Fabrication yards and plate shops weld long straight seams by hand. The bead wanders, and the welder tires after a metre or two. They need a rail-guided welding carriage: a small powered carriage that carries their own hand MIG/MAG torch along a track laid loose on the plate. The yards run and repair these machines themselves. A fitter must be able to take out the drive and replace worn pieces with hand tools.

One person lays the track and extends it without tools. The carriage must stay put when stopped, and must roll freely back to the start by hand. It works among spatter, grinding dust, oil and rust, and its exposed metal must be earthed. The torch neck is gripped at a seat of 20 mm. The torch keeps its own cable to the welding set.

The selling price should be near €450, so the works cost should be near €220. The maker is a general machine builder with machining, gear cutting, sheet metal, welding and assembly. It buys castings, forgings, mouldings, extrusions, springs, electronics, heat treatment and finishes.

| Need | Target or limit |
|---|---|
| Volume | 3,000 a year |
| Torch and hanging cable | 1.5 kg |
| Speed, both directions | 50 to 750 mm/min; within 5% from 198 to 242 V |
| Steady pull | 16 N |
| Seam from track middle | 200 to 380 mm |
| Fine height setting | 80 mm |
| Torch angles | 45° to either side, 30° lead either way |
| Sideways wander | ±0.5 mm |
| Cross slope, full reach and load | 5° |
| Knock down on torch holder | 50 N |
| Pull where it is carried | 310 N |
| Carriage | 18 kg; body 500 × 250 mm |
| Track length | 2 m, 10 kg each |
| Supply | 220 V, 50 Hz, 40 W |

The designer's answer:

**A loose track and a heavy arm**

Two things pull against each other here. The carriage must be light enough to lift, yet only its weight holds it on the rails while a torch hangs far out to one side. I start with the track.

Two rails milled from solid 30 × 14 mm bar would start at 2 × 30 × 14 × 1,800 mm³ × 7.85 g/cm³ = 11.9 kg per 1.8 m section and lose 5 kg of it as chips. The price can't bear that machining. Instead I weld an 8 mm square bright bar on a 30 × 6 mm flat. Two such rails weigh 6.9 kg, and about 8.5 kg with ties. Everything is sawn S235. Bolted joints would need a spanner, so each section has a fishplate with two 8 mm dowels. They drop into 8.2 mm holes in the last section's end tie. The sawn ends stand 1 mm apart, so the dowels place the section and the saw cut doesn't.

If both rails guided, both would have to be straight and parallel. I let the torch-side wheels guide, with an 8.6 mm groove on the 8 mm rib. The other pair floats in 13 mm grooves. The guiding play is 0.3 mm either way, and a joint adds 0.1 mm. The wheels are turned steel, since spatter would melt plastic treads. The driven treads are knurled to bite through oil and dust. The rear forks are bolted and pinned straight; a swivelling fork has no use on a track.

**From 3,600 rpm to three**

With 80 mm treads, 750 mm/min is 3.0 rpm at the axle. A cheap brushed motor gives 24 W at 3,600 rpm, so I need about a thousand to one. Spur gears at 5 to 1 would take five stages. Two single-start worm stages of 30 and 35 teeth give 1,050 to 1 in one small case. Their lead angles of 3.8 and 4.4° lock themselves, so no brake is needed. Top speed then takes 3,130 rpm.

Efficiency is poor, perhaps 25%, but torque is plentiful: 0.064 N m × 1,050 × 0.25 / 0.04 m = 420 N at the treads. The wheels slip long before that, at about 22 N, and this protects the gears. At slip the final wheel carries 22 N × 0.04 m = 0.88 N m, or 40 N at its teeth. Phosphor bronze on hardened C45 worms suits that. The worm shafts run in 608 bearings and the axle in 6002s.

The motor is 96 mm long and the input shaft about as long again. Across the carriage they wouldn't fit in the 132 mm between the wheel hubs, so they lie lengthwise. An Oldham coupling takes up their misalignment.

The worms lock the wheels, so rolling back by hand needs a clutch. A dog with six jaws might need 21 mm of rolling before it dropped in. Sixty vee teeth on the faces of dog and worm wheel seat within 2.1 mm either way. At slip they carry 0.88 N m at 18 mm radius, which is 49 N. With 30° flanks and friction of 0.12 that pushes the dog back with 21 N, and the spring holds it with 31 N. A lever on the deck turns a crank pin that draws the dog out by 3.6 mm and rests past dead centre.

The gear case is gravity cast in A356, because its thick bosses would be porous in a pressure die casting and the bores would open the pores. The lid is thin and is die cast. Grease stays in behind a card gasket and felt rings.

For speed control, an encoder loop costs more than the task is worth. A potted transformer isolates the motor circuit. A chopper board with a fixed reference and load compensation feeds the motor, and a potentiometer sets the speed.

**Balancing the reach**

A post over the driven axle carries a cross bar, 28 mm steel tube with an 18 mm bore. A holder on the bar carries a vertical tube, and that carries the torch. Dovetail slides would need machined flats and fitted gibs. Round tubes run in plain bored sleeves, with a rack cut into one side and a knob on each pinion. A round tube can roll, so a sprung brass key runs in a vee groove along it. With 100 N on the key, the drag is 0.15 × (200 N on the flanks + 100 N opposite) = 45 N, so the torch doesn't drop when its lock is loose. Wing screws lock the slides through fibre plugs.

The bar slides 300 mm and the holder another 100 mm, which puts the torch up to 437 mm from the track's middle. I take moments there about the torch-side rail, 84 mm out, with the payload's weight over the seam. Outboard: 1.5 kg × 353 + holder 1.3 kg × 318 + bar 2.0 kg × 26 = 995 kg mm. Inboard, the remaining 10.4 kg of carriage × 84 gives only 874, so it would tip. A 1.3 kg weight on the bar's far end adds 1.3 × 314 = 408. The net 287 kg mm over 16.5 kg puts the centre of mass 17 mm inside the rail. If it lies 120 mm up, that stands about 8° of slope. More ballast in the body would work on 84 mm of arm instead of 314.

Two split clamps in one sawn 6061 block set the lead and work angles. The torch sits in a slit laminate liner that keeps welding current out of the carriage.

**Body, wiring and repair**

At 3,000 a year, and at this price, I choose a die-cast A380 housing with 3.5 mm walls. A welded sheet body would need every boss added by hand. Sheet parts are laser cut, which needs no press tools. A galvanised shield stands 5 mm off the torch side.

The supply cord is taped to the handle, so a tug doesn't reach the plug. Panel wires have slack loops, so panel and cover come away far enough to unplug. Housing, panel and cover each have an earth lug on bare metal.

The drive is built and greased on the bench, then goes up into the housing on two dowels and four M6 screws. The lever, panel and cover follow, then the arm, its counterweight and the torch. For repair, the shield and cover come off, the lever's pin is driven out, the motor is unplugged, and the drive comes down complete with its wheels.

**Verdicts**

- Payload and 5° slope: met by the sum above only with the bar square to the track and the torch's handle turned along it. With the handle pointing straight outward, about 0.5 kg of torch lies 65 mm and 1 kg of cable 230 mm beyond the seam. That takes about 260 of the 287 kg mm and leaves less than 1°, so the target is missed in that pose. The bar must be pinned 57 mm further in, the holder slide 180 mm along it, and the counterweight weigh 4 kg. That leaves 27 + 6.1 × 57 + 2.7 × 371 = 1,376 kg mm, but the wheels grip harder, so the clutch spring must be worked out again.
- Speed: the top is within the motor's rating. 50 mm/min means 209 rpm, and that and the 5% hold are to be tested.
- Pull of 16 N: to be tested. More than half of 147 N rests on the driven wheels, so it needs friction of 0.22 at most.
- Seam distance: met, out to 437 mm and in past 200 mm; with the bar pinned, 200 to 380 mm for an upright torch. Leaned 45°, its wire tip lies 70 mm × sin 45° = 50 mm to one side. That loses up to 50 mm at one end of the range, and the loose track must be laid that much over.
- Height: met as slide travel, 95 mm, with 40 mm more at the post. An upright torch over the track's own plate can use only 57 mm of it; the rest serves tilted torches. For 80 mm there, the post must stand 25 mm taller.
- Angles: 45° to either side met. Leaning lifts the wire tip 21 mm, and the taller post leaves the slide 95 − 57 − 25 = 13 mm for that, so there the bracket must come down 8 mm. Lead of 30° is met one way. Reversed past about 20°, the upright torch's neck meets the height knob, so the torch must be rolled some 30° in its ring, and the bracket lowered about 10 mm on the post, or 35 mm on the taller one.
- Wander: missed by a little. Play on the rib (0.3 mm), side play of axle and rear wheel (up to 0.17 mm at the torch) and the joint (0.1 mm) can add up to nearly 0.6 mm, before any bend in the rail. The guiding grooves must narrow to 8.3 mm: 0.15 + 0.17 + 0.1 = 0.42 mm. That leaves 0.08 mm for bend, so wander is to be measured on a laid track, and free rolling over painted ribs and joints tried there too.
- 50 N knock: missed as to balance. At full reach and load the carriage tips at 287 kg mm × 9.81 / 318 mm = 9 N on the holder at best. The pinned bar and 4 kg weight make that 1,376 × 9.81 / 261 = 52 N, but the 2 N to spare rest on estimated weights. The balance, and whether the locked slide holds 50 N, are to be tested.
- 310 N pull: the handle arm's foot sees about 65 MPa of bending and 55 MPa of twist across its screw hole, which S235 bears; the cast wall is to be tested.
- Carriage: about 15 kg by estimate, 17.7 kg with the 4 kg weight, to be weighed; body 435 × 222 mm, met.
- Track: 1.8 m and 8.5 kg, met; its dowels drop in without tools.
- Torch seat: 20 mm, met.
- Supply: the motor takes about 0.3 A × 101 V = 30 W, which leaves 10 W for losses; to be tested.
- Earthing: housing, panel and cover have lugs; the path to the arm, through paint and the bonded post, is to be tested. Both insulate, and so does the swivel clamp's anodising. An earth lead must join bar bracket and housing, and the post where it is clamped and the swivel clamp's bores must be bare metal.
- Staying put and rolling back: provided by worms and clutch; to be tested.
- Hand-tool repair: the drive comes out with hand tools, but its pressed bearings need a puller and the rear wheels' bushes a vice; to be tested.
- Volume: the processes suit 3,000 a year. Cost: not costed.

Some weak spots remain. At full reach and load, the carriage tips once the arm is swung more than about 50° forward, so a stop on the post must hold it within 30° of square. Wound right in, some 12 N on the counterweight tips it, or about 6 N without the torch; the pinned bar raises these to 52 and 32 N. The track has no end stops. Each end needs a drop-in one that catches the carriage before a wheel leaves the rail. There is no separate emergency stop; the power switch opens both poles. The phenolic liner sits close to the hot nozzle, and if it chars in trials it must become a glass-cloth grade.

To the buyer: the model that follows has none of these changes yet. Its release waits for all of them.

design.py (build123d, millimetres) builds the pieces and their assembly, and ends with product, the parts list, where each made piece names the folder of its shop programs. Its other words: bodies: what moves as one, the first standing still; joins: how the copies of a body hold; joints: a tree, each at 0 in the pose drawn; stops: copies that meet at the end of a range; couples: gears, screws, belts and cables; followers: pushed along until they touch; springs: their two ends; cables: drawn only; order: each copy with the way it comes from, and how far; show: about six seconds of the product at work; yearly: how many are made in a year; spec: the ratings, loads, sizes and flows of such a product; turn: leaves its place by turning; drives: what moves each axis; tools: tool points with their payload. Part 1 of 3:

FILE: design.py
from collections import namedtuple
from functools import cache
from math import acos, atan, cos, degrees, pi, radians, sin, sqrt, tan

from build123d import *


X, Y, Z = Vector(1, 0, 0), Vector(0, 1, 0), Vector(0, 0, 1)
SIDES = (-1, 1)
PITCH = {3: 0.5, 4: 0.7, 5: 0.8, 6: 1, 8: 1.25, 10: 1.5}  # ISO metric coarse
DRILL_POINT = 140
VEE = 60  # between the flanks of clutch teeth and key grooves
VEE_SLOPE = tan(radians(VEE / 2))
# kind: drill, flat (flat floor), ream, seat (bored, flat floor) or tap (d is the thread); lead: chamfer at the mouth
Bore = namedtuple("Bore", "at along d depth kind thread lead", defaults=("drill", 0, 0))


def polar(radius, angle):
    return radius * cos(radians(angle)), radius * sin(radians(angle))


# ---- Track
GAUGE, TRACK_LENGTH, TRACK_JOINT = 168, 1800, 660
FOOT_WIDTH, FOOT_THICK, RIB = 30, 6, 8
TIE_WIDTH, END_TIE_WIDTH, TIE_LENGTH = 35, 60, GAUGE - FOOT_WIDTH
TIE_PITCH = 510
TIE_PLACES = ((TIE_WIDTH - TRACK_LENGTH) / 2, *(k * TIE_PITCH - END_TIE_WIDTH / 2 for k in (-1, 0, 1)))
TRACK_GAP = 1  # between the sawn ends, so that the pins alone place the next section
SECTIONS = [TRACK_JOINT + s * (TRACK_LENGTH + TRACK_GAP) / 2 for s in SIDES]
RAIL_TOP = FOOT_THICK + RIB
PLATE_WIDTH, PLATE_THICK, PLATE_LAP = 50, 5, 22  # a section is laid ahead by hand: its fishplate lies on the last one's end tie
TRACK_PIN, TRACK_PIN_SPAN, TRACK_PIN_INSET = (8, 10), 100, 12  # two dowels in it drop into that tie
TRACK_PIN_SEAT = 7.98  # undersize dowel reamer: the m6 pins sit 0.01 to 0.04 tight

# ---- Wheels
AXLE_Y, DRIVE_TREAD, DRIVE_FLANGE, DRIVE_WIDTH = 122, 80, 88, 24
AXLE_Z = RAIL_TOP + DRIVE_TREAD / 2
REAR_Y, REAR_TREAD, REAR_FLANGE, REAR_WIDTH = -150, 50, 58, 22
REAR_Z = RAIL_TOP + REAR_TREAD / 2
GUIDE_GROOVE, FLOAT_GROOVE = 8.6, 13  # the torch side guides, the other side floats
GROOVE_LEAD = 2.5  # a carriage that is set down this far aside slides home
WHEEL_SEAT, WHEEL_HUB, WHEEL_RECESS = 10, 18, -1  # bore; hub end and nut face from the rail's middle
AXLE_THREAD, AXLE_END = 8, 96  # 15 N m on a nut press the hub on its shoulder with 160 MPa
CASTER_TRAIL, CASTER_TOP, CASTER_THICK, CASTER_GAP, CASTER_BEND = 48, 73, 2, 22.6, 2
CASTER_Y = REAR_Y + CASTER_TRAIL
CASTER_LEG = [(-11, -11, 10), (11, -11, 6), (CASTER_TRAIL + 11, 20, 6), (CASTER_TRAIL + 11, 40), (-11, 40)]
CASTER_HOLES = (10.2, 8.2, 4.1)  # wheel pin, screw, locating pin
CASTER_PIN = 12  # ahead of the wheel: it sets the fork straight
CASTER_HALF = CASTER_GAP / 2 + CASTER_THICK

# ---- Reducer: two single-start worm stages, 30 x 35 = 1050 to 1
Stage = namedtuple("Stage", "module teeth worm_d width")
FIRST, FINAL = Stage(0.8, 30, 12, 8), Stage(1.25, 35, 16.25, 14)
WORM_BACKLASH = 0.12
INPUT_X = (FIRST.worm_d + FIRST.module * FIRST.teeth) / 2
INPUT_Z = 75
WORM_Y = AXLE_Y - (FINAL.worm_d + FINAL.module * FINAL.teeth) / 2
INPUT_WORM, FINAL_WORM = 14, 20  # threaded lengths
CASE_HALF, CASE_REAR, CASE_FRONT, CASE_BOTTOM, CASE_TOP, CASE_WALL, CASE_DRAFT = 43, 38, 158, 25, 92, 4, 2
FLANGE_HALF, FLANGE_THICK, MOTOR_FACE, CAP_FACE = 58, 8, 34, 165
AXLE_PAD, AXLE_TUNNEL, AXLE_BEARING = 45, 47, 42  # the axle goes through the tunnel with wheel, dog and bearings on it
CARRIER_D, CARRIER_FLATS, CARRIER_FLANGE, CARRIER_BOSS, CARRIER_ENDS = 68, (54, 49), 4, 40, (39, 58)
CARRIER_POINTS = [(a * 22, b * 19) for a in SIDES for b in SIDES]
CAST_STOCK = 1
GASKET, LID_THICK = 0.5, 4
LID_Z = CASE_TOP + GASKET
LID_TOP = LID_Z + LID_THICK
B608, B6002 = (8, 12.5, 22, 7), (15, 20.4, 32, 9)  # bore, inner ring, outside, width
INPUT_BEARINGS, BEARING_WALL = (69, 155), (64, 79)
WORM_BEARINGS = (29, LID_Z)
K6 = 0.005  # on the radius of bearing journals; the outer rings slide in H7 seats
FELT_D, FELT_BORE, FELT_THICK, FELT_PLACE = 27, 13.4, 4, 52  # squeezed 12% on the axle
END_FLOAT = 0.2  # of each shaft
MOUNT_POINTS = [(s * 50, y) for y in (92, 153) for s in SIDES]
LID_POINTS = [(s * 50, y) for y in (56, 122) for s in SIDES]
DOWEL_POINTS = [(-50, 74), (50, 138)]
GASKET_HOLES = ((MOUNT_POINTS, 7), (LID_POINTS + DOWEL_POINTS, 4.5))
CAP_SPAN, CAP_THICK = 34, 3
MOTOR_D, MOTOR_LENGTH, MOTOR_FLANGE, MOTOR_SPIGOT = 56, 96, 5, 18
MOTOR_POINTS = [(a * 34, b * 10) for a in SIDES for b in SIDES]
COUPLING_Y, COUPLING_D, COUPLING_LENGTH, COUPLING_GAP = 54, 17, 8, 7  # Oldham: two hubs and a disc take up 0.3 of offset
COUPLING_SLOT, COUPLING_TONGUE, COUPLING_CLOCK = 4, 2.5, 45  # width, height, angle from tongue to set screw
SHAFT_END = COUPLING_GAP / 2 + 0.5  # from the coupling's middle
Key = namedtuple("Key", "size length at floor")  # DIN 6885 A; place along the shaft, floor of the seat from its axis
WORM_KEY, DOG_KEY, WHEEL_KEY = Key(3, 10, 78, 3.2), Key(5, 20, -20, 5.5), Key(3, 12, 74, 3.2)
FIRST_HUB, FINAL_HUB = 10, 11  # from the middle of the teeth

# ---- Clutch
CLUTCH_X, CLUTCH_Y, LEVER_ANGLE = -26, 54, 230
CLUTCH_SWING, CRANK, CRANK_ANGLE = 90, 5, 97  # ends 7 degrees past dead centre
SPINDLE_FOOT, SPINDLE_TOP, LEVER_PIN, STOP_RADIUS = 66.5, 130, 6, 9
ROD_Y, ROD_HEAD, SPRING_SEAT, NOTCH_WIDTH, NOTCH_FLOOR = 56, 60, 40.5, 10, 1
SPINDLE_BOSS, SPINDLE_BUSH = 102, (10, 14, 25)  # the bush reaches down to the crank
CRANK_SLACK = 0.8  # engaged, the crank pin stands clear and the spring seats the teeth
NOTCH_X = CLUTCH_X + polar(CRANK, CRANK_ANGLE)[0] - 2 - CRANK_SLACK
SHIFT = polar(CRANK, CRANK_ANGLE)[0] + CRANK - CRANK_SLACK
FORK_X, FORK_THICK, FORK_PIN = -22, 4, -11
DOG_FACE, DOG_BACK, DOG_KEY_PLAY = -10, -26, 0.04
FACE_TEETH, FACE_RING, FACE_PITCH_PLANE, FACE_TIP = 60, (16.5, 19.5), -8.5, 0.55  # they seat within 2.1 of travel either way
DETENT_RADIUS, DETENT_BALL, DETENT_HOLE, DETENT_DEPTH = 8.5, 4, 3, 11.7  # holds the lever at both ends
GATE_ANGLE, GATE_THICK, GATE_SCREWS = 247, 2, [(48, s * 12) for s in SIDES]
LEVER_GAP = 0.5  # end play over the gate plate, with room for the paint

# ---- Housing
WIDTH, BODY_REAR, BODY_FRONT, RIM, SHOULDER = 210, -160, 180, 24, 106
DECK, DECK_WIDTH, DECK_REAR, DECK_FRONT = 112, 178, -162, 176
NOSE_WIDTH, NOSE_FRONT = 146, 220
HOOD_WIDTH, HOOD_REAR, HOOD_TOP, HOOD_SKIRT = 36, -181, 86, 74
WALL, DRAFT = 3.5, 1.5
NOSE_HOLES, NOSE_HOLE_D = [(s * 50, 188) for s in SIDES], 14
VENTS, VENT_PITCH, VENT_WIDTH, VENT_HEIGHT, VENT_Z = 7, 12.5, 7, 30, 58
PANEL_Y, PANEL_WIDTH, PANEL_LENGTH, PANEL_THICK = -65, 168, 118, 1.5
PANEL_POINTS = [(a * 79, PANEL_Y + b * 53) for a in SIDES for b in SIDES]
PANEL_TOP = DECK + PANEL_THICK
EARTH_POINT, PANEL_EARTH, COVER_EARTH = (68, 12), (62, -50), (60, -30)
LUG_THICK, TOOTHED_THICK = 0.8, 0.5
COVER_Z, COVER_THICK, COVER_TOP, COVER_BEND, COVER_FLANGE = 22.5, 1.5, 66, 2, (-119, 84)
COVER_PLAN = [(64, -155, 3), (64, COVER_FLANGE[0], 3), (90, COVER_FLANGE[0]), (90, COVER_FLANGE[1]), (67, COVER_FLANGE[1], 3), (67, 160, 3),
              (96, 160, 3), (96, 173, 6), (64, 173, 3), (64, 212, 14)]  # no finger passes beside the wheels
COVER_PLAY = 1  # a side; only the springy ends of its flanges touch the housing, on pads
SIDE_SCREWS, SIDE_SCREW_RISE = (-33, 62), 32
SHIELD_LENGTH, SHIELD_HEIGHT, SHIELD_THICK, SHIELD_GAP, SHIELD_MIDDLE = 240, 42, 2, 5, (-12, 45)
HANDLE_SPAN, HANDLE_RISE, HANDLE_REACH, HANDLE_LIFT, GRIP_D = 124, 52, 44, 22, 20
ARM_THICK, ARM_BEND, ARM_FOOT, ARM_SCREW, ARM_HOLE = 3, 3, 23, 15, 6.6
ARM_SIDE = [(0, -14), (0, 14), (-12, 14, 4), (-HANDLE_REACH + 6, HANDLE_LIFT + 11, 8), (-HANDLE_REACH - 11, HANDLE_LIFT + 11, 10),
            (-HANDLE_REACH - 11, HANDLE_LIFT - 9, 10), (-14, -14, 8)]
TRANSFORMER_AT, TRANSFORMER_D, TRANSFORMER_HEIGHT = (15, -111), 88, 42  # potted; it stands between the vents and the board
BOARD_AT, BOARD_SIZE, BOARD_THICK, STANDOFF = (-38, -17), (108, 90), 1.6, 10
BOARD_POINTS = [(a * 49, b * 40) for a in SIDES for b in SIDES]
STANDOFF_POINTS = [(BOARD_AT[0] + x, BOARD_AT[1] + y) for x, y in BOARD_POINTS]
Plug = namedtuple("Plug", "name at poles pitch drill size")
BOARD_PLUGS = {"J1": Plug("Board plug", (-32, -36), 2, 7.92, 1.7, (12, 8, 14)),  # JST VH with its middle pin left out
               "J2": Plug("Speed plug", (17, -38), 3, 2.5, 0.95, (10, 6, 10)),  # JST XH
               "J3": Plug("Armature plug", (-9, -36), 2, 5.5, 1.4, (10, 5.5, 24))}  # Molex Mini-Fit Jr
LAMP, POWER, DIRECTION, SPEED, SOCKET = (-50, -47), (-58, -69), (-49, -89), (-5, -76), (48, -86)
FUSE = (19, -69)  # under the supply lead
SOCKET_SCREWS = [polar(19.5, a) for a in (39, 219)]

# ---- Post, cross bar and holder
POST_Y, POST_D, POST_BORE, POST_TOP, POST_SPIGOT = 125, 35, 24, 223, 32
POST_FOOT_D, POST_FOOT_HEIGHT = 62, 28
POST_POINTS = [polar(23.5, a) for a in (90, 210, 330)]
BAR_Y, BAR_Z, BAR_D, BAR_END = 160, 200, 28, -405
BAR_LENGTH, BAR_BORE = 750, 18
WEIGHT_D, WEIGHT_LENGTH = 62, 70  # 1.3 kg on the far end of the bar
BRACKET_X, BRACKET_SLEEVE, BRACKET_LOCK = 8, (-41, 37), 26
HOLDER_X, HOLDER_SLEEVE, HOLDER_LOCK = -312, (-22, 35), 26
POST_IN_BRACKET = (-BRACKET_X, POST_Y - BAR_Y)
POST_SLEEVE, EAR_SCREW, EAR_HALF, EAR_GAP, EAR_BOSS, SLIT = (-20, 22), 32, 9, 5, 17, 2
UPRIGHT_OFFSET, UPRIGHT_D, UPRIGHT_BORE, UPRIGHT_ENDS, UPRIGHT_SLEEVE = 32, 24, 16, (-108, 97), 20
UPRIGHT_Y = BAR_Y - UPRIGHT_OFFSET
SLIDE_PLAY = 0.06  # H8/e8
LIFT, CROSS_RANGE, HOLDER_RANGE, HEIGHT_RANGE = 40, (-80, 220), (-10, 90), (-55, 40)
PINION_TEETH, PINION_SHIFT, PINION_WIDTH, RACK_BACKLASH = 14, 0.3, 16, 0.1  # module 1
RACK_FLAT = 1  # the teeth's tips lie this far under the tube's skin
BAR_PINION = BAR_D / 2 - RACK_FLAT - 1 + PINION_TEETH / 2 + PINION_SHIFT
UPRIGHT_PINION = UPRIGHT_D / 2 - RACK_FLAT - 1 + PINION_TEETH / 2 + PINION_SHIFT
BAR_GAPS, UPRIGHT_GAPS = range(-122, 49), range(-15, 21)  # tooth gaps, in pitches from the piece's origin
GROOVE_DEPTH, GROOVE_OVERRUN, GROOVE_STOP = 3, 2, (4, 2.4)  # a vee; the drilled holes at its ends stop the key
KEY_D, KEY_TIP, KEY_TONGUE, KEY_LENGTH = 6.5, 0.8, 3.4, 10  # lengths from the vee's apex
KEY_STEM, KEY_SPRING = 4.7, 5  # its screw is run home on the stem and eased a quarter turn: 100 N on the key, 45 N of drag
BAR_GROOVES = [(BRACKET_X - CROSS_RANGE[1], BRACKET_X - CROSS_RANGE[0]), (HOLDER_X + HOLDER_RANGE[0], HOLDER_X + HOLDER_RANGE[1])]
UPRIGHT_GROOVES = [(-HEIGHT_RANGE[1], -HEIGHT_RANGE[0])]
LONG_NECK, SHORT_NECK, KNOB_GAP, KNOB_PIN = 31, 19, 0.3, 8
KNOB_D, KNOB_HUB, KNOB_HEAD, KNOB_LOBES, KNOB_WALL = 42, 22, 10, 6, 2.5
KNOB_ROOT, KNOB_SCALLOP = 14.5, 6  # a hex key passes between two lobes to the upright's key screw
PLUG_D, PLUG_LENGTH, LOCK_SCREW = 4.8, 5, 12

# ---- Swivel and torch
TORCH_X, STUD_DROP, LEAD_ANGLE = -347, 90, 15
SWIVEL_SIDE, SWIVEL_SPAN, SWIVEL_END, SWIVEL_SCREW, SWIVEL_BORE = 26, 23, 24, 16, 20
ARM_REACH, RING_D, RING_BORE, RING_HEIGHT = 68, 40, 24, 16
TORCH_SEAT = 20  # MIG/MAG torch seat; other liners take 16 to 22
TORCH_TURN, WIRE_TIP, NECK_RISE, NECK_RADIUS, NECK_BEND, NECK_RUN = 234, 70, 88, 28, 72, 24
GRIP_LENGTH, GRIP_TWIST, RELIEF_DROOP, RELIEF_LENGTH = 122, 30, 39, 77

# ---- Frames
SIDE_WALLS = {s: Rot(0, 0, 90 - s * 90) * Pos(WIDTH / 2, 0, RIM) * Rot(0, -DRAFT, 0) * Pos(0, 0, SIDE_SCREW_RISE) * Rot(0, 90, 0) for s in SIDES}
SIDE_PLACES = {s: [Pos(0, y, 0) * SIDE_WALLS[s] for y in SIDE_SCREWS] for s in SIDES}
REAR_WALL = Pos(0, DECK_REAR, RIM) * Rot(-DRAFT, 0, 0) * Pos(0, 0, HANDLE_RISE)
TO_X, FROM_X, TO_Y, FROM_Y, DOWN = Rot(0, 90, 0), Rot(0, -90, 0), Rot(-90, 0, 0), Rot(90, 0, 0), Rot(180, 0, 0)
HANDLE_PLACES = [REAR_WALL * Pos(s * (HANDLE_SPAN / 2 + ARM_THICK - ARM_SCREW), 0, 0) * FROM_Y for s in SIDES]
GRIP = REAR_WALL * Pos(0, -HANDLE_REACH, HANDLE_LIFT)
GATE = Pos(CLUTCH_X, CLUTCH_Y, DECK) * Rot(0, 0, GATE_ANGLE)
LEVER_Z = DECK + GATE_THICK + LEVER_GAP
LEVER = Pos(CLUTCH_X, CLUTCH_Y, LEVER_Z) * Rot(0, 0, LEVER_ANGLE)
AXLE = Plane((0, AXLE_Y, AXLE_Z), x_dir=Z, z_dir=X).location
ROD = Plane((0, ROD_Y, AXLE_Z), x_dir=Z, z_dir=X).location
INPUT = Plane((INPUT_X, 0, INPUT_Z), x_dir=Z, z_dir=Y).location
MOTOR = Pos(INPUT_X, MOTOR_FACE, INPUT_Z) * TO_Y
MOTOR_PLUG = MOTOR * Pos(-14, 0, -MOTOR_LENGTH)
BOARD, TRANSFORMER = Pos(*BOARD_AT, COVER_Z + STANDOFF), Pos(*TRANSFORMER_AT, COVER_Z + COVER_THICK)
PRIMARY_PLUG = TRANSFORMER * Pos(-15, -14, TRANSFORMER_HEIGHT + 4) * FROM_X
WORM = Pos(0, WORM_Y, 0)
BRACKET, HOLDER = Pos(BRACKET_X, BAR_Y, BAR_Z), Pos(HOLDER_X, BAR_Y, BAR_Z)
UPRIGHT = Pos(HOLDER_X, UPRIGHT_Y, BAR_Z)
SWIVEL = Pos(TORCH_X, UPRIGHT_Y, BAR_Z - STUD_DROP) * Rot(LEAD_ANGLE, 0, 0)
RING = SWIVEL * Pos(0, -ARM_REACH, -SWIVEL_SPAN)
TORCH = RING * Rot(0, 0, TORCH_TURN)
TORCH_GRIP = TORCH * Pos(NECK_RADIUS, 0, NECK_RISE) * Rot(0, NECK_BEND, 0) * Pos(-NECK_RADIUS, 0, NECK_RUN) * Rot(0, 0, GRIP_TWIST)
GRIP_TAIL = Pos(2, 0, GRIP_LENGTH - 12) * Rot(0, RELIEF_DROOP, 0)
RELIEF = TORCH_GRIP * GRIP_TAIL * Pos(0, 0, 16)


# ================================================================ Features

def point(frame, x=0, y=0, z=0):
    return (frame * Pos(x, y, z)).position


def way(frame, x=0, y=0, z=0):
    return point(frame, x, y, z) - frame.position


def outline(corners, plane=Plane.XY):
    """A polygon; a corner's third number is its radius."""
    with BuildSketch(plane) as sketch:
        with BuildLine():
            Polyline([c[:2] for c in corners], close=True)
        make_face()
        for u, v, radius in (c for c in corners if len(c) == 3):
            fillet(sketch.vertices().sort_by_distance((u, v, 0))[0], radius)
    return sketch.sketch


def oblong(u0, u1, v0, v1, radius=0, plane=Plane.XY):
    return outline([(u, v, radius) if radius else (u, v) for u, v in ((u0, v0), (u1, v0), (u1, v1), (u0, v1))], plane)


def level(z):
    return Plane.XY.offset(z)


def turn(profile, place=Pos(), mode=Mode.ADD):
    """Revolves (radius, z) corners about the z of place."""
    revolve(place * outline(profile, Plane.XZ), Axis.Z.located(place), mode=mode)


def drum(d, z0, z1, place=Pos(), mode=Mode.ADD):
    with Locations(place * Pos(0, 0, (z0 + z1) / 2)):
        Cylinder(d / 2, abs(z1 - z0), mode=mode)


def tube_profile(bore, d, z0, z1, edge=0.5):
    inner, outer = bore / 2, d / 2
    skin = [(outer - edge, z0), (outer, z0 + edge), (outer, z1 - edge), (outer - edge, z1)]
    return skin + ([(inner + edge, z1), (inner, z1 - edge), (inner, z0 + edge), (inner + edge, z0)] if bore else [(0, z1), (0, z0)])


def taper(d, tip, root, place=Pos(), draft=2, mode=Mode.ADD):
    """A cast boss or core pin, d across at its tip."""
    turn([(0, tip), (d / 2, tip), (d / 2 + abs(root - tip) * tan(radians(draft)), root), (0, root)], place, mode)


def pilot(bore):
    """Diameter and depth of the drill that opens a bore."""
    if bore.kind == "tap":
        return {8: 6.8}.get(bore.d, bore.d - PITCH[bore.d]), bore.depth
    return (bore.d - 0.2, bore.depth + 0.6) if bore.kind == "ream" else (bore.d, bore.depth)


def cut_bores(bores):
    for bore in bores:
        d, depth = pilot(bore)
        r, full = bore.d / 2, bore.thread or bore.depth
        tip = 0 if bore.kind in ("flat", "seat") else d / 2 / tan(radians(DRILL_POINT / 2))
        mouth = [(r + bore.lead, 0), (r, bore.lead)] if bore.lead else [(r, 0)]
        step = [(d / 2, full), (d / 2, depth)] if depth > full else []
        turn([(0, 0), *mouth, (r, full), *step, (0, depth + tip)], Plane(bore.at, z_dir=bore.along).location, Mode.SUBTRACT)


def gear_outline(module, teeth, backlash, shift=0):
    """Involute teeth of 20 degrees, the first on +x."""
    pitch_r, pressure = module * teeth / 2, radians(20)
    base, tip, root = pitch_r * cos(pressure), pitch_r + module * (1 + shift), pitch_r - module * (1.25 - shift)
    half = (pi * module / 2 + 2 * shift * module * tan(pressure) - backlash) / (2 * pitch_r) + tan(pressure) - pressure
    start = max(base, root)
    radii = [start + (tip - start) * t for t in (0, 0.15, 0.4, 0.7, 1)]
    flank = [(r, degrees(half - tan(acos(base / r)) + acos(base / r))) for r in radii]
    with BuildSketch() as sketch:
        with BuildLine():
            for k in range(teeth):
                middle, following = k * 360 / teeth, (k + 1) * 360 / teeth
                rising = Spline([polar(r, middle - a) for r, a in flank])
                falling = Spline([polar(r, middle + a) for r, a in reversed(flank)])
                Line(rising @ 1, falling @ 0)
                floor = [polar(root, middle + flank[0][1]), polar(root, following - flank[0][1])]
                Polyline([falling @ 1, *floor, polar(start, following - flank[0][1])] if root < base else floor)
        make_face()
    return sketch.sketch


def lead_angle(stage):
    return degrees(atan(stage.module / stage.worm_d))


def worm_radii(stage):
    """Root and tip."""
    return stage.worm_d / 2 - 1.25 * stage.module, stage.worm_d / 2 + stage.module


def worm_gap(stage, radius):
    return pi * stage.module / 2 + (2 * radius - stage.worm_d) * tan(radians(20))


def cut_worm(stage, middle, length):
    """A right-hand thread whose gap lies on +x at its middle."""
    lead, (root, tip) = pi * stage.module, worm_radii(stage)
    gap = outline([(r, s * worm_gap(stage, r) / 2) for r, s in ((root, -1), (tip + 0.2, -1), (tip + 0.2, 1), (root, 1))], Plane.XZ)
    one_turn = Solid.sweep(gap.face(), Edge.make_helix(lead, lead, stage.worm_d / 2), is_frenet=True)
    turns = int(length / 2 / lead + 1.5)
    for k in range(-turns, turns):
        add(Pos(0, 0, middle + k * lead) * one_turn, mode=Mode.SUBTRACT, clean=False)


def wheel_teeth(stage):
    """The toothed rim of a worm wheel, at the worm's lead angle."""
    twist = degrees(stage.width * tan(radians(lead_angle(stage))) / (stage.module * stage.teeth / 2))
    section = Pos(0, 0, -stage.width / 2) * Rot(0, 0, -twist / 2) * gear_outline(stage.module, stage.teeth, WORM_BACKLASH).face()
    add(Solid.extrude_linear_with_rotation(section, (0, 0, -stage.width / 2), (0, 0, stage.width), twist))


def vee(apex, height, plane):
    return outline([(0, apex), (height * VEE_SLOPE, apex + height), (-height * VEE_SLOPE, apex + height)], plane)


def face_root(radius):
    """How far a gap between face teeth lies under their pitch plane; all flanks point at the axis, as in a Hirth coupling."""
    return pi * radius / FACE_TEETH / 2 / VEE_SLOPE + 0.01


def cut_face_teeth(side, phase):
    """side: the way along z that the teeth point; phase: the angle of the first gap."""
    ends = [vee(FACE_PITCH_PLANE - side * face_root(r), side * 1.55, Plane.YZ.offset(r)) for r in (FACE_RING[0] - 0.5, FACE_RING[1] + 0.5)]
    gap = loft(ends, mode=Mode.PRIVATE)
    with PolarLocations(0, FACE_TEETH, phase):
        add(gap, mode=Mode.SUBTRACT)


def cut_key_seat(key, side=1):
    with BuildSketch(Plane.YZ.offset(key.floor)) as seat:
        with Locations((0, side * key.at)):
            SlotOverall(key.length, key.size, rotation=90)
    extrude(seat.sketch, key.size, mode=Mode.SUBTRACT)


def keyway_top(key):
    return key.floor + key.size + 0.3


def cut_keyway(key, play=0):
    half = (key.size + play) / 2
    extrude(oblong(0, keyway_top(key), -half, half), 40, both=True, mode=Mode.SUBTRACT)


# ================================================================ Track

def make_rail_foot():
    with BuildPart() as foot:
        Box(FOOT_WIDTH, TRACK_LENGTH, FOOT_THICK)
    return foot.part


def make_rail_rib():
    with BuildPart() as rib:
        Box(RIB, TRACK_LENGTH, RIB)
    return rib.part


def make_tie():
    with BuildPart() as tie:
        Box(TIE_LENGTH, TIE_WIDTH, FOOT_THICK)
    return tie.part


TRACK_PIN_Y = PLATE_LAP - PLATE_WIDTH / 2 - TRACK_PIN_INSET
END_TIE_BORES = [Bore((s * TRACK_PIN_SPAN / 2, END_TIE_WIDTH / 2 - TRACK_PIN_INSET, FOOT_THICK / 2), -Z, TRACK_PIN[0] + 0.2, FOOT_THICK + 1, lead=1) for s in SIDES]
FISHPLATE_BORES = [Bore((s * TRACK_PIN_SPAN / 2, TRACK_PIN_Y, PLATE_THICK / 2), -Z, TRACK_PIN_SEAT, PLATE_THICK + 1, "ream", lead=0.3) for s in SIDES]


def make_end_tie():
    with BuildPart() as tie:
        Box(TIE_LENGTH, END_TIE_WIDTH, FOOT_THICK)
        cut_bores(END_TIE_BORES)
    return tie.part


def make_fishplate():
    with BuildPart() as plate:
        Box(TIE_LENGTH, PLATE_WIDTH, PLATE_THICK)
        cut_bores(FISHPLATE_BORES)
    return plate.part


# ================================================================ Housing, covers, handle

@cache
def housing_form(inset=0):
    """The housing's skin, or with an inset the room inside it."""
    with BuildPart() as form:
        for half, rear, front, top, rear_r, front_r, side_r in ((WIDTH / 2, BODY_REAR, BODY_FRONT, SHOULDER, 24, 14, 12),
                                                                (DECK_WIDTH / 2, DECK_REAR, DECK_FRONT, DECK, 28, 6, 3)):
            with BuildPart() as block:
                extrude(oblong(inset - half, half - inset, rear + inset, front - inset, plane=level(RIM)), top - inset - RIM, taper=DRAFT)
                fillet(block.edges().filter_by(Axis.X).group_by(Axis.Z)[-1].sort_by(Axis.Y)[0], rear_r - inset)
                fillet(block.edges().filter_by(Axis.X).group_by(Axis.Z)[-1].sort_by(Axis.Y)[-1], front_r - inset)
                fillet([e for e in block.edges() if abs(e.center().X) > half / 2 and e.center().Z > RIM + 1], max(side_r - inset, 1))
        for x, half, rear, front, top, corner, edge in ((0, NOSE_WIDTH / 2, 130, NOSE_FRONT, DECK, 20, 5),
                                                        *((s * GAUGE / 2, HOOD_WIDTH / 2, HOOD_REAR, -120, HOOD_TOP, 15, 6) for s in SIDES)):
            with BuildPart() as bulge:
                plan = oblong(x - half + inset, x + half - inset, rear + inset, front - inset, corner - inset, level(RIM))
                extrude(plan, top - inset - RIM, taper=DRAFT)
                fillet(bulge.edges().group_by(Axis.Z)[-1], edge - inset)
    return form.part


GATE_POINTS = [tuple(point(GATE, *p))[:2] for p in GATE_SCREWS]
CEILING = DECK - WALL
POST_PAD = CEILING - 2


@cache
def housing_core():
    """The room under the deck, less its bosses and ribs, with the openings for the casters."""
    with BuildPart() as core:
        add(housing_form(WALL))
        for s in SIDES:
            extrude(oblong(s * 89 - 25, s * 89 + 25, HOOD_REAR - 8, -142, 4, level(RIM)), HOOD_SKIRT - RIM, taper=DRAFT)
        root = CEILING + 0.5
        bosses = [*((p, 12, LID_TOP - 0.5) for p in MOUNT_POINTS), *((p, 8, 103) for p in PANEL_POINTS), *((p, 7, 105) for p in GATE_POINTS),
                  *((p, 9, LID_TOP - 0.5) for p in (EARTH_POINT, *DOWEL_POINTS)), ((CLUTCH_X, CLUTCH_Y), 18, 104), ((0, POST_Y), POST_FOOT_D, POST_PAD)]
        for (x, y), d, tip in bosses:
            taper(d, tip, root, Pos(x, y), 3, Mode.SUBTRACT)
        for s in SIDES:
            taper(15, CASTER_TOP - 0.5, root, Pos(s * GAUGE / 2, CASTER_Y), 1.2, Mode.SUBTRACT)
            taper(9, CASTER_TOP - 0.5, root, Pos(s * GAUGE / 2, REAR_Y + CASTER_PIN), 1.2, Mode.SUBTRACT)
            for place in SIDE_PLACES[s]:  # pads for the cover, with a ramp below
                pad = [(20, 0), (20, 0.5 - WALL), (8, -WALL - COVER_PLAY), (-50, -WALL - COVER_PLAY), (-50, 0)]
                extrude(place * outline(pad, Plane.XZ), 8, both=True, mode=Mode.SUBTRACT)
            for rib in (oblong(s * 50 - 1.8, s * 50 + 1.8, 22, 174, 1, level(root)), oblong(s * 54 - 25, s * 54 + 25, POST_Y - 1.8, POST_Y + 1.8, 1, level(root))):
                extrude(rib, -6.5, taper=4, mode=Mode.SUBTRACT)
            taper(4.8, CASTER_TOP + 30, CASTER_TOP - 1, Pos(s * GAUGE / 2, CASTER_Y), 1.5)
    return core.part


@cache
def housing_windows():
    """What the die's upper half opens in the deck."""
    with BuildPart() as windows:
        extrude(oblong(-72, 72, PANEL_Y - 50, PANEL_Y + 50, 10, level(DECK + 1)), -WALL - 1, taper=3)
        for x, y in NOSE_HOLES:
            taper(NOSE_HOLE_D, CEILING, DECK + 1, Pos(x, y), 3)
        taper(POST_SPIGOT - 2, POST_PAD, DECK + 1, Pos(0, POST_Y), 3)
        taper(8, 104, DECK + 1, Pos(CLUTCH_X, CLUTCH_Y), 3)
        for x, y in MOUNT_POINTS:
            taper(3.2, LID_TOP - 0.5, DECK + 1, Pos(x, y), 2.5)
    return windows.part


@cache
def housing_vents():
    with BuildPart() as vents:
        with BuildSketch(Plane.XZ.offset(-DECK_REAR)):
            with Locations((0, VENT_Z)), GridLocations(VENT_PITCH, 0, VENTS, 1):
                SlotOverall(VENT_HEIGHT, VENT_WIDTH, rotation=90)
        extrude(amount=-6, taper=3)
    return vents.part


HOUSING_PADS = [*((x, y, LID_TOP) for x, y in (*MOUNT_POINTS, *DOWEL_POINTS, EARTH_POINT)),
                *((s * GAUGE / 2, y, CASTER_TOP) for s in SIDES for y in (CASTER_Y, REAR_Y + CASTER_PIN))]
HOUSING_UNDER_BORES = [
    *(Bore((x, y, z - 1), Z, 18, 1, "flat") for x, y, z in HOUSING_PADS),
    *(Bore((s * GAUGE / 2, CASTER_Y, CASTER_TOP), Z, 8, 23, "tap", 18) for s in SIDES),
    *(Bore((s * GAUGE / 2, REAR_Y + CASTER_PIN, CASTER_TOP), Z, 4, 9, lead=0.3) for s in SIDES),
    *(Bore((x, y, LID_TOP), Z, 4.1, 5, lead=0.5) for x, y in DOWEL_POINTS),  # the lid's dowels set the drive square
]
HOUSING_DECK_BORES = [
    *(Bore((x, y, DECK), -Z, 6, 20, "tap", 18, 0.3) for x, y in MOUNT_POINTS),
    *(Bore((x, y, DECK), -Z, 4, 12.5, "tap", 11, 0.3) for x, y in PANEL_POINTS),
    *(Bore((x, y, DECK), -Z, 3, 10, "tap", 8.5, 0.3) for x, y in GATE_POINTS),
    *(Bore((x, POST_Y + y, DECK), -Z, 6.6, 6.5) for x, y in POST_POINTS),
    Bore((CLUTCH_X, CLUTCH_Y, DECK), -Z, 10.5, 9, lead=0.5),
    Bore((0, POST_Y, DECK), -Z, POST_SPIGOT + 0.2, 6.5, "seat", lead=0.5),
]
EARTH_BORE = Bore((*EARTH_POINT, LID_TOP), Z, 4, 11, "tap", 9)
HOUSING_BORES = [*HOUSING_UNDER_BORES, *HOUSING_DECK_BORES, EARTH_BORE]
HOUSING_WALL_BORES = [
    *(Bore(point(p, z=0.5), way(p, z=-1), 4.5, 6) for s in SIDES for p in SIDE_PLACES[s]),
    *(Bore(point(p, z=0.5), way(p, z=-1), 6.6, 6) for p in HANDLE_PLACES),
]


def make_housing():
    with BuildPart() as housing:
        add(housing_form())
        add(housing_core(), mode=Mode.SUBTRACT)
        add(housing_windows(), mode=Mode.SUBTRACT)
        add(housing_vents(), mode=Mode.SUBTRACT)
        cut_bores(HOUSING_BORES + HOUSING_WALL_BORES)
    return housing.part


def cover_side(z, inset=0):
    """Where the cover's flange lies against the pads of the drafted wall."""
    return WIDTH / 2 - WALL - COVER_PLAY - inset - (z - RIM) * tan(radians(DRAFT))


CLINCH_HOLE, STANDOFF_HOLE = 5.4, 4.2
COVER_HOLES = [*((p, STANDOFF_HOLE) for p in STANDOFF_POINTS), (TRANSFORMER_AT, 6.6), (COVER_EARTH, 4)]


def make_bottom_cover():
    floor = COVER_Z + COVER_THICK
    half = [(cover_side(COVER_Z), COVER_Z, COVER_BEND + COVER_THICK), (cover_side(COVER_TOP), COVER_TOP),
            (cover_side(COVER_TOP, COVER_THICK), COVER_TOP), (cover_side(floor, COVER_THICK), floor, COVER_BEND)]
    with BuildPart() as cover:
        section = [half[1], half[0], *((-c[0], *c[1:]) for c in half), half[3], half[2]]
        extrude(outline(section, Plane.XZ.offset(-COVER_FLANGE[0])), COVER_FLANGE[1] - COVER_FLANGE[0], dir=Y)
        extrude(outline(COVER_PLAN + [(-c[0], *c[1:]) for c in reversed(COVER_PLAN)], level(COVER_Z)), COVER_THICK, dir=Z)
        for place in SIDE_PLACES[-1] + SIDE_PLACES[1]:
            drum(CLINCH_HOLE, -8, 0, place, Mode.SUBTRACT)
        for at, d in COVER_HOLES:
            drum(d, COVER_Z, floor, Pos(at), Mode.SUBTRACT)
    return cover.part


def make_heat_shield():
    with BuildPart() as shield:
        with BuildSketch():
            with Locations(SHIELD_MIDDLE):
                RectangleRounded(SHIELD_HEIGHT, SHIELD_LENGTH, 8)
            with Locations([(0, y) for y in SIDE_SCREWS]):
                Circle(4.5 / 2, mode=Mode.SUBTRACT)
        extrude(amount=SHIELD_THICK)
    return shield.part


def make_panel():
    holes = [*((p, 4.5) for p in PANEL_POINTS), (PANEL_EARTH, 4), (LAMP, 10.3), (POWER, 6.3), (DIRECTION, 6.3), (SPEED, 9.3), (FUSE, 12.3), (SOCKET, 24.4),
             *(((SOCKET[0] + x, SOCKET[1] + y), 3.4) for x, y in SOCKET_SCREWS)]
    with BuildPart() as panel:
        with BuildSketch():
            with Locations((0, PANEL_Y)):
                RectangleRounded(PANEL_WIDTH, PANEL_LENGTH, 3)
            for at, d in holes:
                with Locations(at):
                    Circle(d / 2, mode=Mode.SUBTRACT)
        extrude(amount=PANEL_THICK)
    return panel.part


def make_right_handle_arm():
    with BuildPart() as arm:
        reach = HANDLE_REACH + 12
        extrude(outline([(-ARM_FOOT, 0), (0, 0, ARM_BEND + ARM_THICK), (0, -reach), (-ARM_THICK, -reach), (-ARM_THICK, -ARM_THICK, ARM_BEND),
                         (-ARM_FOOT, -ARM_THICK)]), 40, both=True)
        extrude(outline(ARM_SIDE, Plane.YZ), ARM_FOOT, both=True, mode=Mode.INTERSECT)
        drum(ARM_HOLE, -1, 5, Pos(-ARM_SCREW, 0, 0) * FROM_Y, Mode.SUBTRACT)
        drum(ARM_HOLE, -5, 1, Pos(0, -HANDLE_REACH, HANDLE_LIFT) * TO_X, Mode.SUBTRACT)
    return arm.part


def make_left_handle_arm():
    with BuildPart() as arm:
        mirror(make_right_handle_arm(), Plane.YZ)
    return arm.part


GRIP_BORES = [Bore((0, 0, s * HANDLE_SPAN / 2), Z * -s, 6, 16, "tap", 13) for s in SIDES]


def grip_section():
    with BuildSketch() as section:
        Circle(GRIP_D / 2)
        with PolarLocations(GRIP_D / 2 + 1, 8):
            Circle(2.2, mode=Mode.SUBTRACT)
    return section.sketch


def make_grip():
    with BuildPart() as grip:
        extrude(grip_section(), HANDLE_SPAN / 2, both=True)
        cut_bores(GRIP_BORES)
    return grip.part


# ================================================================ Wheels and casters

def tread(flange, d, width, groove):
    """A double-flanged rim, from one side to the other."""
    half = [(flange / 2 - 1, width / 2), (flange / 2, width / 2 - 1), (flange / 2, groove / 2 + GROOVE_LEAD), (flange / 2 - GROOVE_LEAD, groove / 2),
            (d / 2, groove / 2)]
    return [(r, -z) for r, z in half] + half[::-1]


def drive_wheel_profile(groove):
    bore, side = WHEEL_SEAT / 2, DRIVE_WIDTH / 2
    return [(14, -WHEEL_HUB), (15, 1 - WHEEL_HUB), (15, -side), *tread(DRIVE_FLANGE, DRIVE_TREAD, DRIVE_WIDTH, groove),
            (15, side), (14, side - 1), (14, WHEEL_RECESS), (bore, WHEEL_RECESS), (bore, 0.5 - WHEEL_HUB), (bore + 0.5, -WHEEL_HUB)]


def make_drive_wheel(groove=FLOAT_GROOVE):
    """Its tread is knurled, to bite through oil and dust on the rail."""
    with BuildPart() as wheel:
        turn(drive_wheel_profile(groove))
        cut_keyway(WHEEL_KEY)
    return wheel.part


def make_guiding_drive_wheel():
    return make_drive_wheel(GUIDE_GROOVE)


def rear_wheel_profile(groove):
    return tread(REAR_FLANGE, REAR_TREAD, REAR_WIDTH, groove) + tube_profile(14, REAR_FLANGE, -REAR_WIDTH / 2, REAR_WIDTH / 2)[4:]


def make_rear_wheel(groove=FLOAT_GROOVE):
    with BuildPart() as wheel:
        turn(rear_wheel_profile(groove))
    return wheel.part


def make_guiding_rear_wheel():
    return make_rear_wheel(GUIDE_GROOVE)


def make_caster_fork():
    top, inner = CASTER_TOP - REAR_Z, CASTER_GAP / 2
    half = [(CASTER_HALF, top, CASTER_BEND + CASTER_THICK), (CASTER_HALF, -12), (inner, -12), (inner, top - CASTER_THICK, CASTER_BEND)]
    with BuildPart() as fork:
        extrude(outline(half + [(-c[0], *c[1:]) for c in reversed(half)], Plane.XZ), 70, both=True)
        extrude(outline(CASTER_LEG, Plane.YZ), 20, both=True, mode=Mode.INTERSECT)
        drum(CASTER_HOLES[0], -20, 20, TO_X, Mode.SUBTRACT)
        drum(CASTER_HOLES[1], top - 3, top, Pos(0, CASTER_TRAIL), Mode.SUBTRACT)
        drum(CASTER_HOLES[2], top - 3, top, Pos(0, CASTER_PIN), Mode.SUBTRACT)
    return fork.part


CLIP_PLACE = CASTER_HALF + 0.2
WHEEL_PIN = [(0, -CASTER_HALF - 2), (6.5, -CASTER_HALF - 2), (7, -CASTER_HALF - 1.5), (7, -CASTER_HALF), (4.97, -CASTER_HALF), (4.97, CLIP_PLACE),
             (4, CLIP_PLACE), (4, CLIP_PLACE + 1.05), (4.97, CLIP_PLACE + 1.05), (4.97, 16.5), (4.47, 17), (0, 17)]  # groove for DIN 6799 8


def make_wheel_pin():
    with BuildPart() as pin:
        turn(WHEEL_PIN)
    return pin.part


# ================================================================ Reducer

@cache
def gear_case_form():
    """The outside of the gravity die casting, with its machining stock."""
    top = level(CASE_TOP + CAST_STOCK)
    with BuildPart() as form:
        extrude(oblong(-CASE_HALF, CASE_HALF, CASE_REAR, CASE_FRONT, 10, top), CASE_BOTTOM - CASE_TOP - CAST_STOCK, taper=CASE_DRAFT)
        fillet(form.edges().group_by(Axis.Z)[0], 5)
        extrude(oblong(-FLANGE_HALF, FLANGE_HALF, MOTOR_FACE + 1, CAP_FACE - 1, 6, top), -FLANGE_THICK - CAST_STOCK, taper=CASE_DRAFT)
        extrude(oblong(INPUT_X - 42, INPUT_X + 42, MOTOR_FACE - 2.5, MOTOR_FACE + 10, 3, top), -37, taper=CASE_DRAFT)  # motor pad
        extrude(oblong(INPUT_X - 24, INPUT_X + 24, CAP_FACE - 14, CAP_FACE + 2.5, 3, top), -35, taper=CASE_DRAFT)  # bearing pad
        for place in (AXLE, AXLE * DOWN):
            extrude(place * oblong(-28, 34, -27, 27, 3, level(AXLE_PAD - 9)), 9 + CAST_STOCK, taper=3)  # pad for a bearing carrier
    return form.part


@cache
def gear_case_room():
    top, floor, half = CASE_TOP + CAST_STOCK, CASE_BOTTOM + CASE_WALL, CASE_HALF - CASE_WALL
    with BuildPart() as room:
        extrude(oblong(-half, half, CASE_REAR + CASE_WALL, CASE_FRONT - CASE_WALL, 6, level(top)), floor - top, taper=CASE_DRAFT)
        fillet(room.edges().group_by(Axis.Z)[0], 2)
        extrude(oblong(1, CASE_HALF + 4, *BEARING_WALL, 4, level(floor - 1)), 62, taper=CASE_DRAFT, mode=Mode.SUBTRACT)  # wall for the inner bearing
        extrude(oblong(-4, 12, BEARING_WALL[1] - 6, WORM_Y, 2, level(floor - 1)), 7.5, taper=3, mode=Mode.SUBTRACT)  # ties the boss to it
        taper(29, WORM_BEARINGS[0] + B608[3], floor - 1, WORM, 3, Mode.SUBTRACT)
    return room.part


PAD_EDGE = CARRIER_FLATS[0] / 2 + 1  # the pads are faced to so far above the axle
CASE_TOP_BORES = [
    Bore((0, WORM_Y, WORM_BEARINGS[0] + B608[3]), -Z, B608[2], B608[3], "seat", lead=0.5),
    Bore((0, WORM_Y, WORM_BEARINGS[0]), -Z, 18, 1, "flat"),
    *(Bore((x, y, CASE_TOP), -Z, 6.6, 9) for x, y in MOUNT_POINTS),
    *(Bore((x, y, CASE_TOP), -Z, 4, 11.5, "tap", 10, 0.3) for x, y in LID_POINTS),
    *(Bore((x, y, CASE_TOP), -Z, 4, 9, "ream", lead=0.3) for x, y in DOWEL_POINTS),
]
CASE_FRONT_BORES = [
    Bore((INPUT_X, CAP_FACE, INPUT_Z), -Y, B608[2], CAP_FACE - INPUT_BEARINGS[0], "seat", lead=0.5),
    Bore((INPUT_X, INPUT_BEARINGS[0], INPUT_Z), -Y, MOTOR_SPIGOT, INPUT_BEARINGS[0] - MOTOR_FACE + 3, "ream"),
    *(Bore((INPUT_X + s * CAP_SPAN / 2, CAP_FACE, INPUT_Z), -Y, 4, 17, "tap", 15, 0.3) for s in SIDES),
]
CASE_REAR_BORES = [Bore((INPUT_X + u, MOTOR_FACE, INPUT_Z + v), Y, 4, 13, "tap", 11, 0.3) for u, v in MOTOR_POINTS]
CASE_SIDE_BORES = {s: [
    Bore((s * AXLE_PAD, AXLE_Y, AXLE_Z), X * -s, AXLE_TUNNEL, depth, "seat", lead=0.8),  # bored in line from the torch side
    *(Bore(point(AXLE, u, v, s * AXLE_PAD), X * -s, 4, 11.5, "tap", 10, 0.3) for u, v in CARRIER_POINTS),
] for s, depth in zip(SIDES, (2 * AXLE_PAD + 2, 1))}
CASE_SIDE_BORES[1] += [Bore((CASE_HALF, ROD_Y, AXLE_Z), -X, 18, CASE_HALF - SPRING_SEAT, "flat"),
                       Bore((SPRING_SEAT, ROD_Y, AXLE_Z), -X, 10, SPRING_SEAT + CASE_HALF + 1, "ream", lead=0.3)]
CASE_BORES = CASE_TOP_BORES + CASE_FRONT_BORES + CASE_REAR_BORES + CASE_SIDE_BORES[-1] + CASE_SIDE_BORES[1]


def make_gear_case():
    with BuildPart() as case:
        add(gear_case_form())
        add(gear_case_room(), mode=Mode.SUBTRACT)
        extrude(oblong(-80, 80, MOTOR_FACE, CAP_FACE), CASE_TOP, mode=Mode.INTERSECT)  # joint face and both pads
        for place in (AXLE, AXLE * DOWN):
            extrude(place * oblong(-PAD_EDGE - 2, PAD_EDGE, -30, 30, plane=level(AXLE_PAD)), 2 * CAST_STOCK, mode=Mode.SUBTRACT)
        cut_bores(CASE_BORES)
    return case.part


def carrier_profile():
    (start, end), spigot, seat, boss = CARRIER_ENDS, AXLE_TUNNEL / 2 - 0.015, B6002[2] / 2, CARRIER_BOSS / 2
    back, floor, lip = AXLE_PAD + CARRIER_FLANGE, AXLE_BEARING + B6002[3] + END_FLOAT / 2, FELT_PLACE + FELT_THICK
    return [(spigot - 0.8, start), (spigot, start + 0.8), (spigot, AXLE_PAD), (CARRIER_D / 2, AXLE_PAD), (CARRIER_D / 2, back), (boss, back), (boss, end - 1),
            (boss - 1, end), (8.5, end), (8.5, lip), (FELT_D / 2, lip), (FELT_D / 2, floor), (seat, floor), (seat, start + 0.8), (seat + 0.8, start)]


CARRIER_BORES = [Bore((u, v, AXLE_PAD), Z, 4.5, CARRIER_FLANGE + 0.5) for u, v in CARRIER_POINTS]


def make_bearing_carrier():
    with BuildPart() as carrier:
        turn(carrier_profile())
        Box(*CARRIER_FLATS, 3 * CARRIER_ENDS[1], mode=Mode.INTERSECT)
        cut_bores(CARRIER_BORES)
    return carrier.part


@cache
def gear_lid_casting():
    under = LID_Z - CAST_STOCK
    with BuildPart() as lid:
        extrude(oblong(-FLANGE_HALF, FLANGE_HALF, MOTOR_FACE + 1, CAP_FACE - 1, 6, level(under)), LID_TOP - under, taper=3)
        taper(29, LID_Z + 11, LID_Z, WORM, 3)
        taper(20, SPINDLE_BOSS, LID_Z, Pos(CLUTCH_X, CLUTCH_Y), 3)
        fillet([e for e in lid.edges().filter_by(GeomType.CIRCLE) if e.is_closed], 1.5)
    return lid.part


LID_BORES = [
    Bore((0, WORM_Y, LID_Z), Z, B608[2], B608[3] + END_FLOAT, "seat", lead=0.5),
    Bore((0, WORM_Y, LID_Z + B608[3]), Z, 18, 1, "flat"),
    Bore((CLUTCH_X, CLUTCH_Y, LID_Z), Z, SPINDLE_BUSH[1], 11, "ream", lead=0.5),
    *(Bore((x, y, LID_Z), Z, 6.6, 5) for x, y in MOUNT_POINTS),
    *(Bore((x, y, LID_Z), Z, 4.5, 5) for x, y in LID_POINTS),
    *(Bore((x, y, LID_Z), Z, 4, 5, "ream", lead=0.3) for x, y in DOWEL_POINTS),
]


def make_gear_lid():
    with BuildPart() as lid:
        add(gear_lid_casting())
        split(bisect_by=level(LID_Z))
        cut_bores(LID_BORES)
    return lid.part


def make_gasket():
    half = CASE_HALF - CASE_WALL
    with BuildPart() as gasket:
        extrude(oblong(-FLANGE_HALF, FLANGE_HALF, MOTOR_FACE + 1, CAP_FACE - 1, 6), GASKET)
        extrude(oblong(-half, half, CASE_REAR + CASE_WALL, CASE_FRONT - CASE_WALL, 6), GASKET, mode=Mode.SUBTRACT)
        for points, d in GASKET_HOLES:
            with Locations(points):
                Hole(d / 2)
    return gasket.part


def make_felt_ring():
    with BuildPart() as ring:
        drum(FELT_D, 0, FELT_THICK)
        Hole(FELT_BORE / 2)
    return ring.part


def make_bearing_cap():
    with BuildPart() as cap:
        with BuildSketch():
            RectangleRounded(28, CAP_SPAN + 12, 8)
            with GridLocations(0, CAP_SPAN, 1, 2):
                Circle(4.5 / 2, mode=Mode.SUBTRACT)
        extrude(amount=CAP_THICK)
    return cap.part


THRUST_RING = tube_profile(18, 21.9, 0, CAP_FACE - INPUT_BEARINGS[1] - B608[3] - END_FLOAT, 0.3)


def make_thrust_ring():
    with BuildPart() as ring:
        turn(THRUST_RING)
    return ring.part


INPUT_STUB = (7.97, INPUT_BEARINGS[0] - 1)  # slips into the coupling: diameter, and where it ends


def input_worm_profile(stock=0):
    tip, journal = worm_radii(FIRST)[1], B608[0] / 2 + K6 + stock
    start, rear, front, end = COUPLING_Y + SHAFT_END, INPUT_BEARINGS[0] + B608[3], INPUT_BEARINGS[1], INPUT_BEARINGS[1] + B608[3]
    a, b = WORM_Y - INPUT_WORM / 2, WORM_Y + INPUT_WORM / 2
    slip, slip_end = INPUT_STUB[0] / 2, INPUT_STUB[1]
    stub = [(journal, start + 0.5 + stock)] if stock else [(slip, start + 0.5), (slip, slip_end), (journal, slip_end)]
    waist = [(4.9, AXLE_Y - 10), (4, AXLE_Y - 10), (4, AXLE_Y + 10), (4.9, AXLE_Y + 10)]  # the axle's bearing passes under it
    return [(0, start), (3.5, start), *stub, (journal, rear), (4.9, rear), (4.9, a),
            (tip, a + 1.9), (tip, b - 1.9), (4.9, b), *waist, (4.9, front), (journal, front), (journal, end - 0.5 - stock), (3.5, end), (0, end)]


SHAFT_FLAT, FLAT_LENGTH = 3.5, 7
INPUT_PHASE = WORM_Y - pi * FIRST.module / 4

def make_input_worm():
    with BuildPart() as shaft:
        turn(input_worm_profile())
        extrude(oblong(SHAFT_FLAT, 5, -4, 4, plane=level(COUPLING_Y + SHAFT_END)), FLAT_LENGTH, mode=Mode.SUBTRACT)
        cut_worm(FIRST, INPUT_PHASE, INPUT_WORM)
    return shaft.part


def final_worm_profile(stock=0):
    tip, journal = worm_radii(FINAL)[1], B608[0] / 2 + K6 + stock
    start, low, high, end = WORM_BEARINGS[0], WORM_BEARINGS[0] + B608[3], WORM_BEARINGS[1] - 0.5, WORM_BEARINGS[1] + B608[3]
    a, b, seat = AXLE_Z - FINAL_WORM / 2, AXLE_Z + FINAL_WORM / 2, INPUT_Z - FIRST.width / 2
    return [(0, start), (3.5, start), (journal, start + 0.5 + stock), (journal, low), (6, low), (6, a), (tip, a + 2), (tip, b - 2), (6.4, b), (6.4, seat),
            (5 + stock, seat), (5 + stock, high - 0.5 - stock), (4.5, high), (journal, high), (journal, end - 0.5 - stock), (3.5, end), (0, end)]


def make_final_worm():
    with BuildPart() as shaft:
        turn(final_worm_profile())
        cut_key_seat(WORM_KEY)
        cut_worm(FINAL, AXLE_Z, FINAL_WORM)
    return shaft.part


WORM_SPACER = tube_profile(10.1, 12.4, 0, WORM_BEARINGS[1] - INPUT_Z - FIRST_HUB, 0.2)


def make_worm_spacer():
    with BuildPart() as spacer:
        turn(WORM_SPACER)
    return spacer.part


def worm_wheel_profile(stage, bore, hub_d, hub, rim):
    side, (inner, outer), tips = stage.width / 2, FACE_RING, FACE_PITCH_PLANE - FACE_TIP
    ring = [(inner, -side), (inner, tips), (outer, tips), (outer, -side)] if stage is FINAL else []
    return [(rim, -side), (rim, side), (hub_d / 2, side), *tube_profile(bore, hub_d, -side, hub, 0.3)[2:], *ring]


FIRST_BLANK, FINAL_BLANK = (FIRST, 10, 18, FIRST_HUB), (FINAL, 15.05, 23, FINAL_HUB)
WHEEL_FACE_TEETH, DOG_FACE_TEETH = (-1, 0), (1, 180 / FACE_TEETH)


def make_first_worm_wheel():
    with BuildPart() as wheel:
        wheel_teeth(FIRST)
        Hole(9.5)
        turn(worm_wheel_profile(*FIRST_BLANK, 10))
        cut_keyway(WORM_KEY)
    return wheel.part


def make_final_worm_wheel():
    """Runs free on the axle until the dog's teeth enter those on its face."""
    with BuildPart() as wheel:
        wheel_teeth(FINAL)
        Hole(19)
        turn(worm_wheel_profile(*FINAL_BLANK, 20))
        cut_face_teeth(*WHEEL_FACE_TEETH)
    return wheel.part


AXLE_COLLAR = (-36, -FINAL.width / 2 - 0.05)  # the dog slides on it
AXLE_CLIP = AXLE_BEARING - 1.3  # each bearing is pressed on up to a clip


def axle_profile(stock=0):
    shoulder, seat_end, journal = GAUGE / 2 - WHEEL_HUB, GAUGE / 2 + WHEEL_RECESS - 0.5, B6002[0] / 2 + K6 + stock

    def groove(z):  # for DIN 6799 12
        return [(journal, z), (6, z), (6, z + 1.35), (journal, z + 1.35)]

    seat, stub = WHEEL_SEAT / 2 - 0.01, AXLE_THREAD / 2
    end = [*groove(AXLE_CLIP), (journal, shoulder - 0.4 - stock), (7.1, shoulder), (seat, shoulder), (seat, seat_end - 0.5), (seat - 0.5, seat_end), (stub, seat_end),
           (stub, AXLE_END - 1), (stub - 1, AXLE_END), (0, AXLE_END)]
    collar = [(journal, AXLE_COLLAR[0]), (8, AXLE_COLLAR[0]), (8.48, AXLE_COLLAR[0] + 0.5), (8.48, AXLE_COLLAR[1]), (journal, AXLE_COLLAR[1])]
    return [(r, -z) for r, z in reversed(end)] + collar + groove(FINAL_HUB + 0.05) + end


def make_axle():
    with BuildPart() as axle:
        turn(axle_profile())
        cut_key_seat(DOG_KEY)
        for s in SIDES:
            cut_key_seat(WHEEL_KEY, s)
    return axle.part


COUPLING = tube_profile(8, COUPLING_D, COUPLING_GAP / 2 - COUPLING_TONGUE, COUPLING_GAP / 2 + COUPLING_LENGTH)
COUPLING_SCREW = (COUPLING_GAP + COUPLING_LENGTH) / 2
COUPLING_BORES = [Bore((*polar(COUPLING_D / 2, COUPLING_CLOCK), COUPLING_SCREW), Vector(polar(-1, COUPLING_CLOCK)), 4, 8.5, "tap", 7)]
TONGUE_HALF, DISC_HALF = COUPLING_SLOT / 2 - 0.02, COUPLING_GAP / 2 - 0.15
COUPLING_DISC = tube_profile(0, COUPLING_D, -DISC_HALF, DISC_HALF)


def make_coupling():
    with BuildPart() as coupling:
        turn(COUPLING)
        with GridLocations(0, 2 * TONGUE_HALF + COUPLING_D, 1, 2):
            Box(2 * COUPLING_D, COUPLING_D, COUPLING_GAP, mode=Mode.SUBTRACT)
        cut_bores(COUPLING_BORES)
    return coupling.part


def make_coupling_disc():
    with BuildPart() as disc:
        turn(COUPLING_DISC)
        with Locations(Pos(0, 0, DISC_HALF), Pos(0, 0, -DISC_HALF) * Rot(0, 0, 90)):
            Box(2 * COUPLING_D, COUPLING_SLOT, 2 * COUPLING_TONGUE, mode=Mode.SUBTRACT)
    return disc.part


# ================================================================ Clutch

def dog_profile():
    (inner, outer), tips, near, far = FACE_RING, FACE_PITCH_PLANE + FACE_TIP, FORK_X - 0.4, FORK_X + FORK_THICK
    blank = tube_profile(17, 2 * outer, DOG_BACK, DOG_FACE)
    return [*blank[:2], (outer, near), (13, near), (13, far), (outer, far), (outer, tips), (inner, tips), (inner, DOG_FACE), *blank[4:]]


def make_dog():
    with BuildPart() as dog:
        turn(dog_profile())
        cut_keyway(DOG_KEY, DOG_KEY_PLAY)
        cut_face_teeth(*DOG_FACE_TEETH)
    return dog.part


def make_shift_fork():
    reach = AXLE_Y - ROD_Y
    half = [(11, -11, 10), (11, reach - 36, 10), (19, reach - 16, 10), (19, reach + 8, 2)]
    with BuildPart() as fork:
        extrude(outline(half + [(-c[0], *c[1:]) for c in reversed(half)]), FORK_THICK)
        with BuildSketch():
            with Locations((0, reach + 10)):
                SlotCenterToCenter(20, 26.8, rotation=90)
            Circle(14.2 / 2)
        extrude(amount=FORK_THICK, mode=Mode.SUBTRACT)
    return fork.part
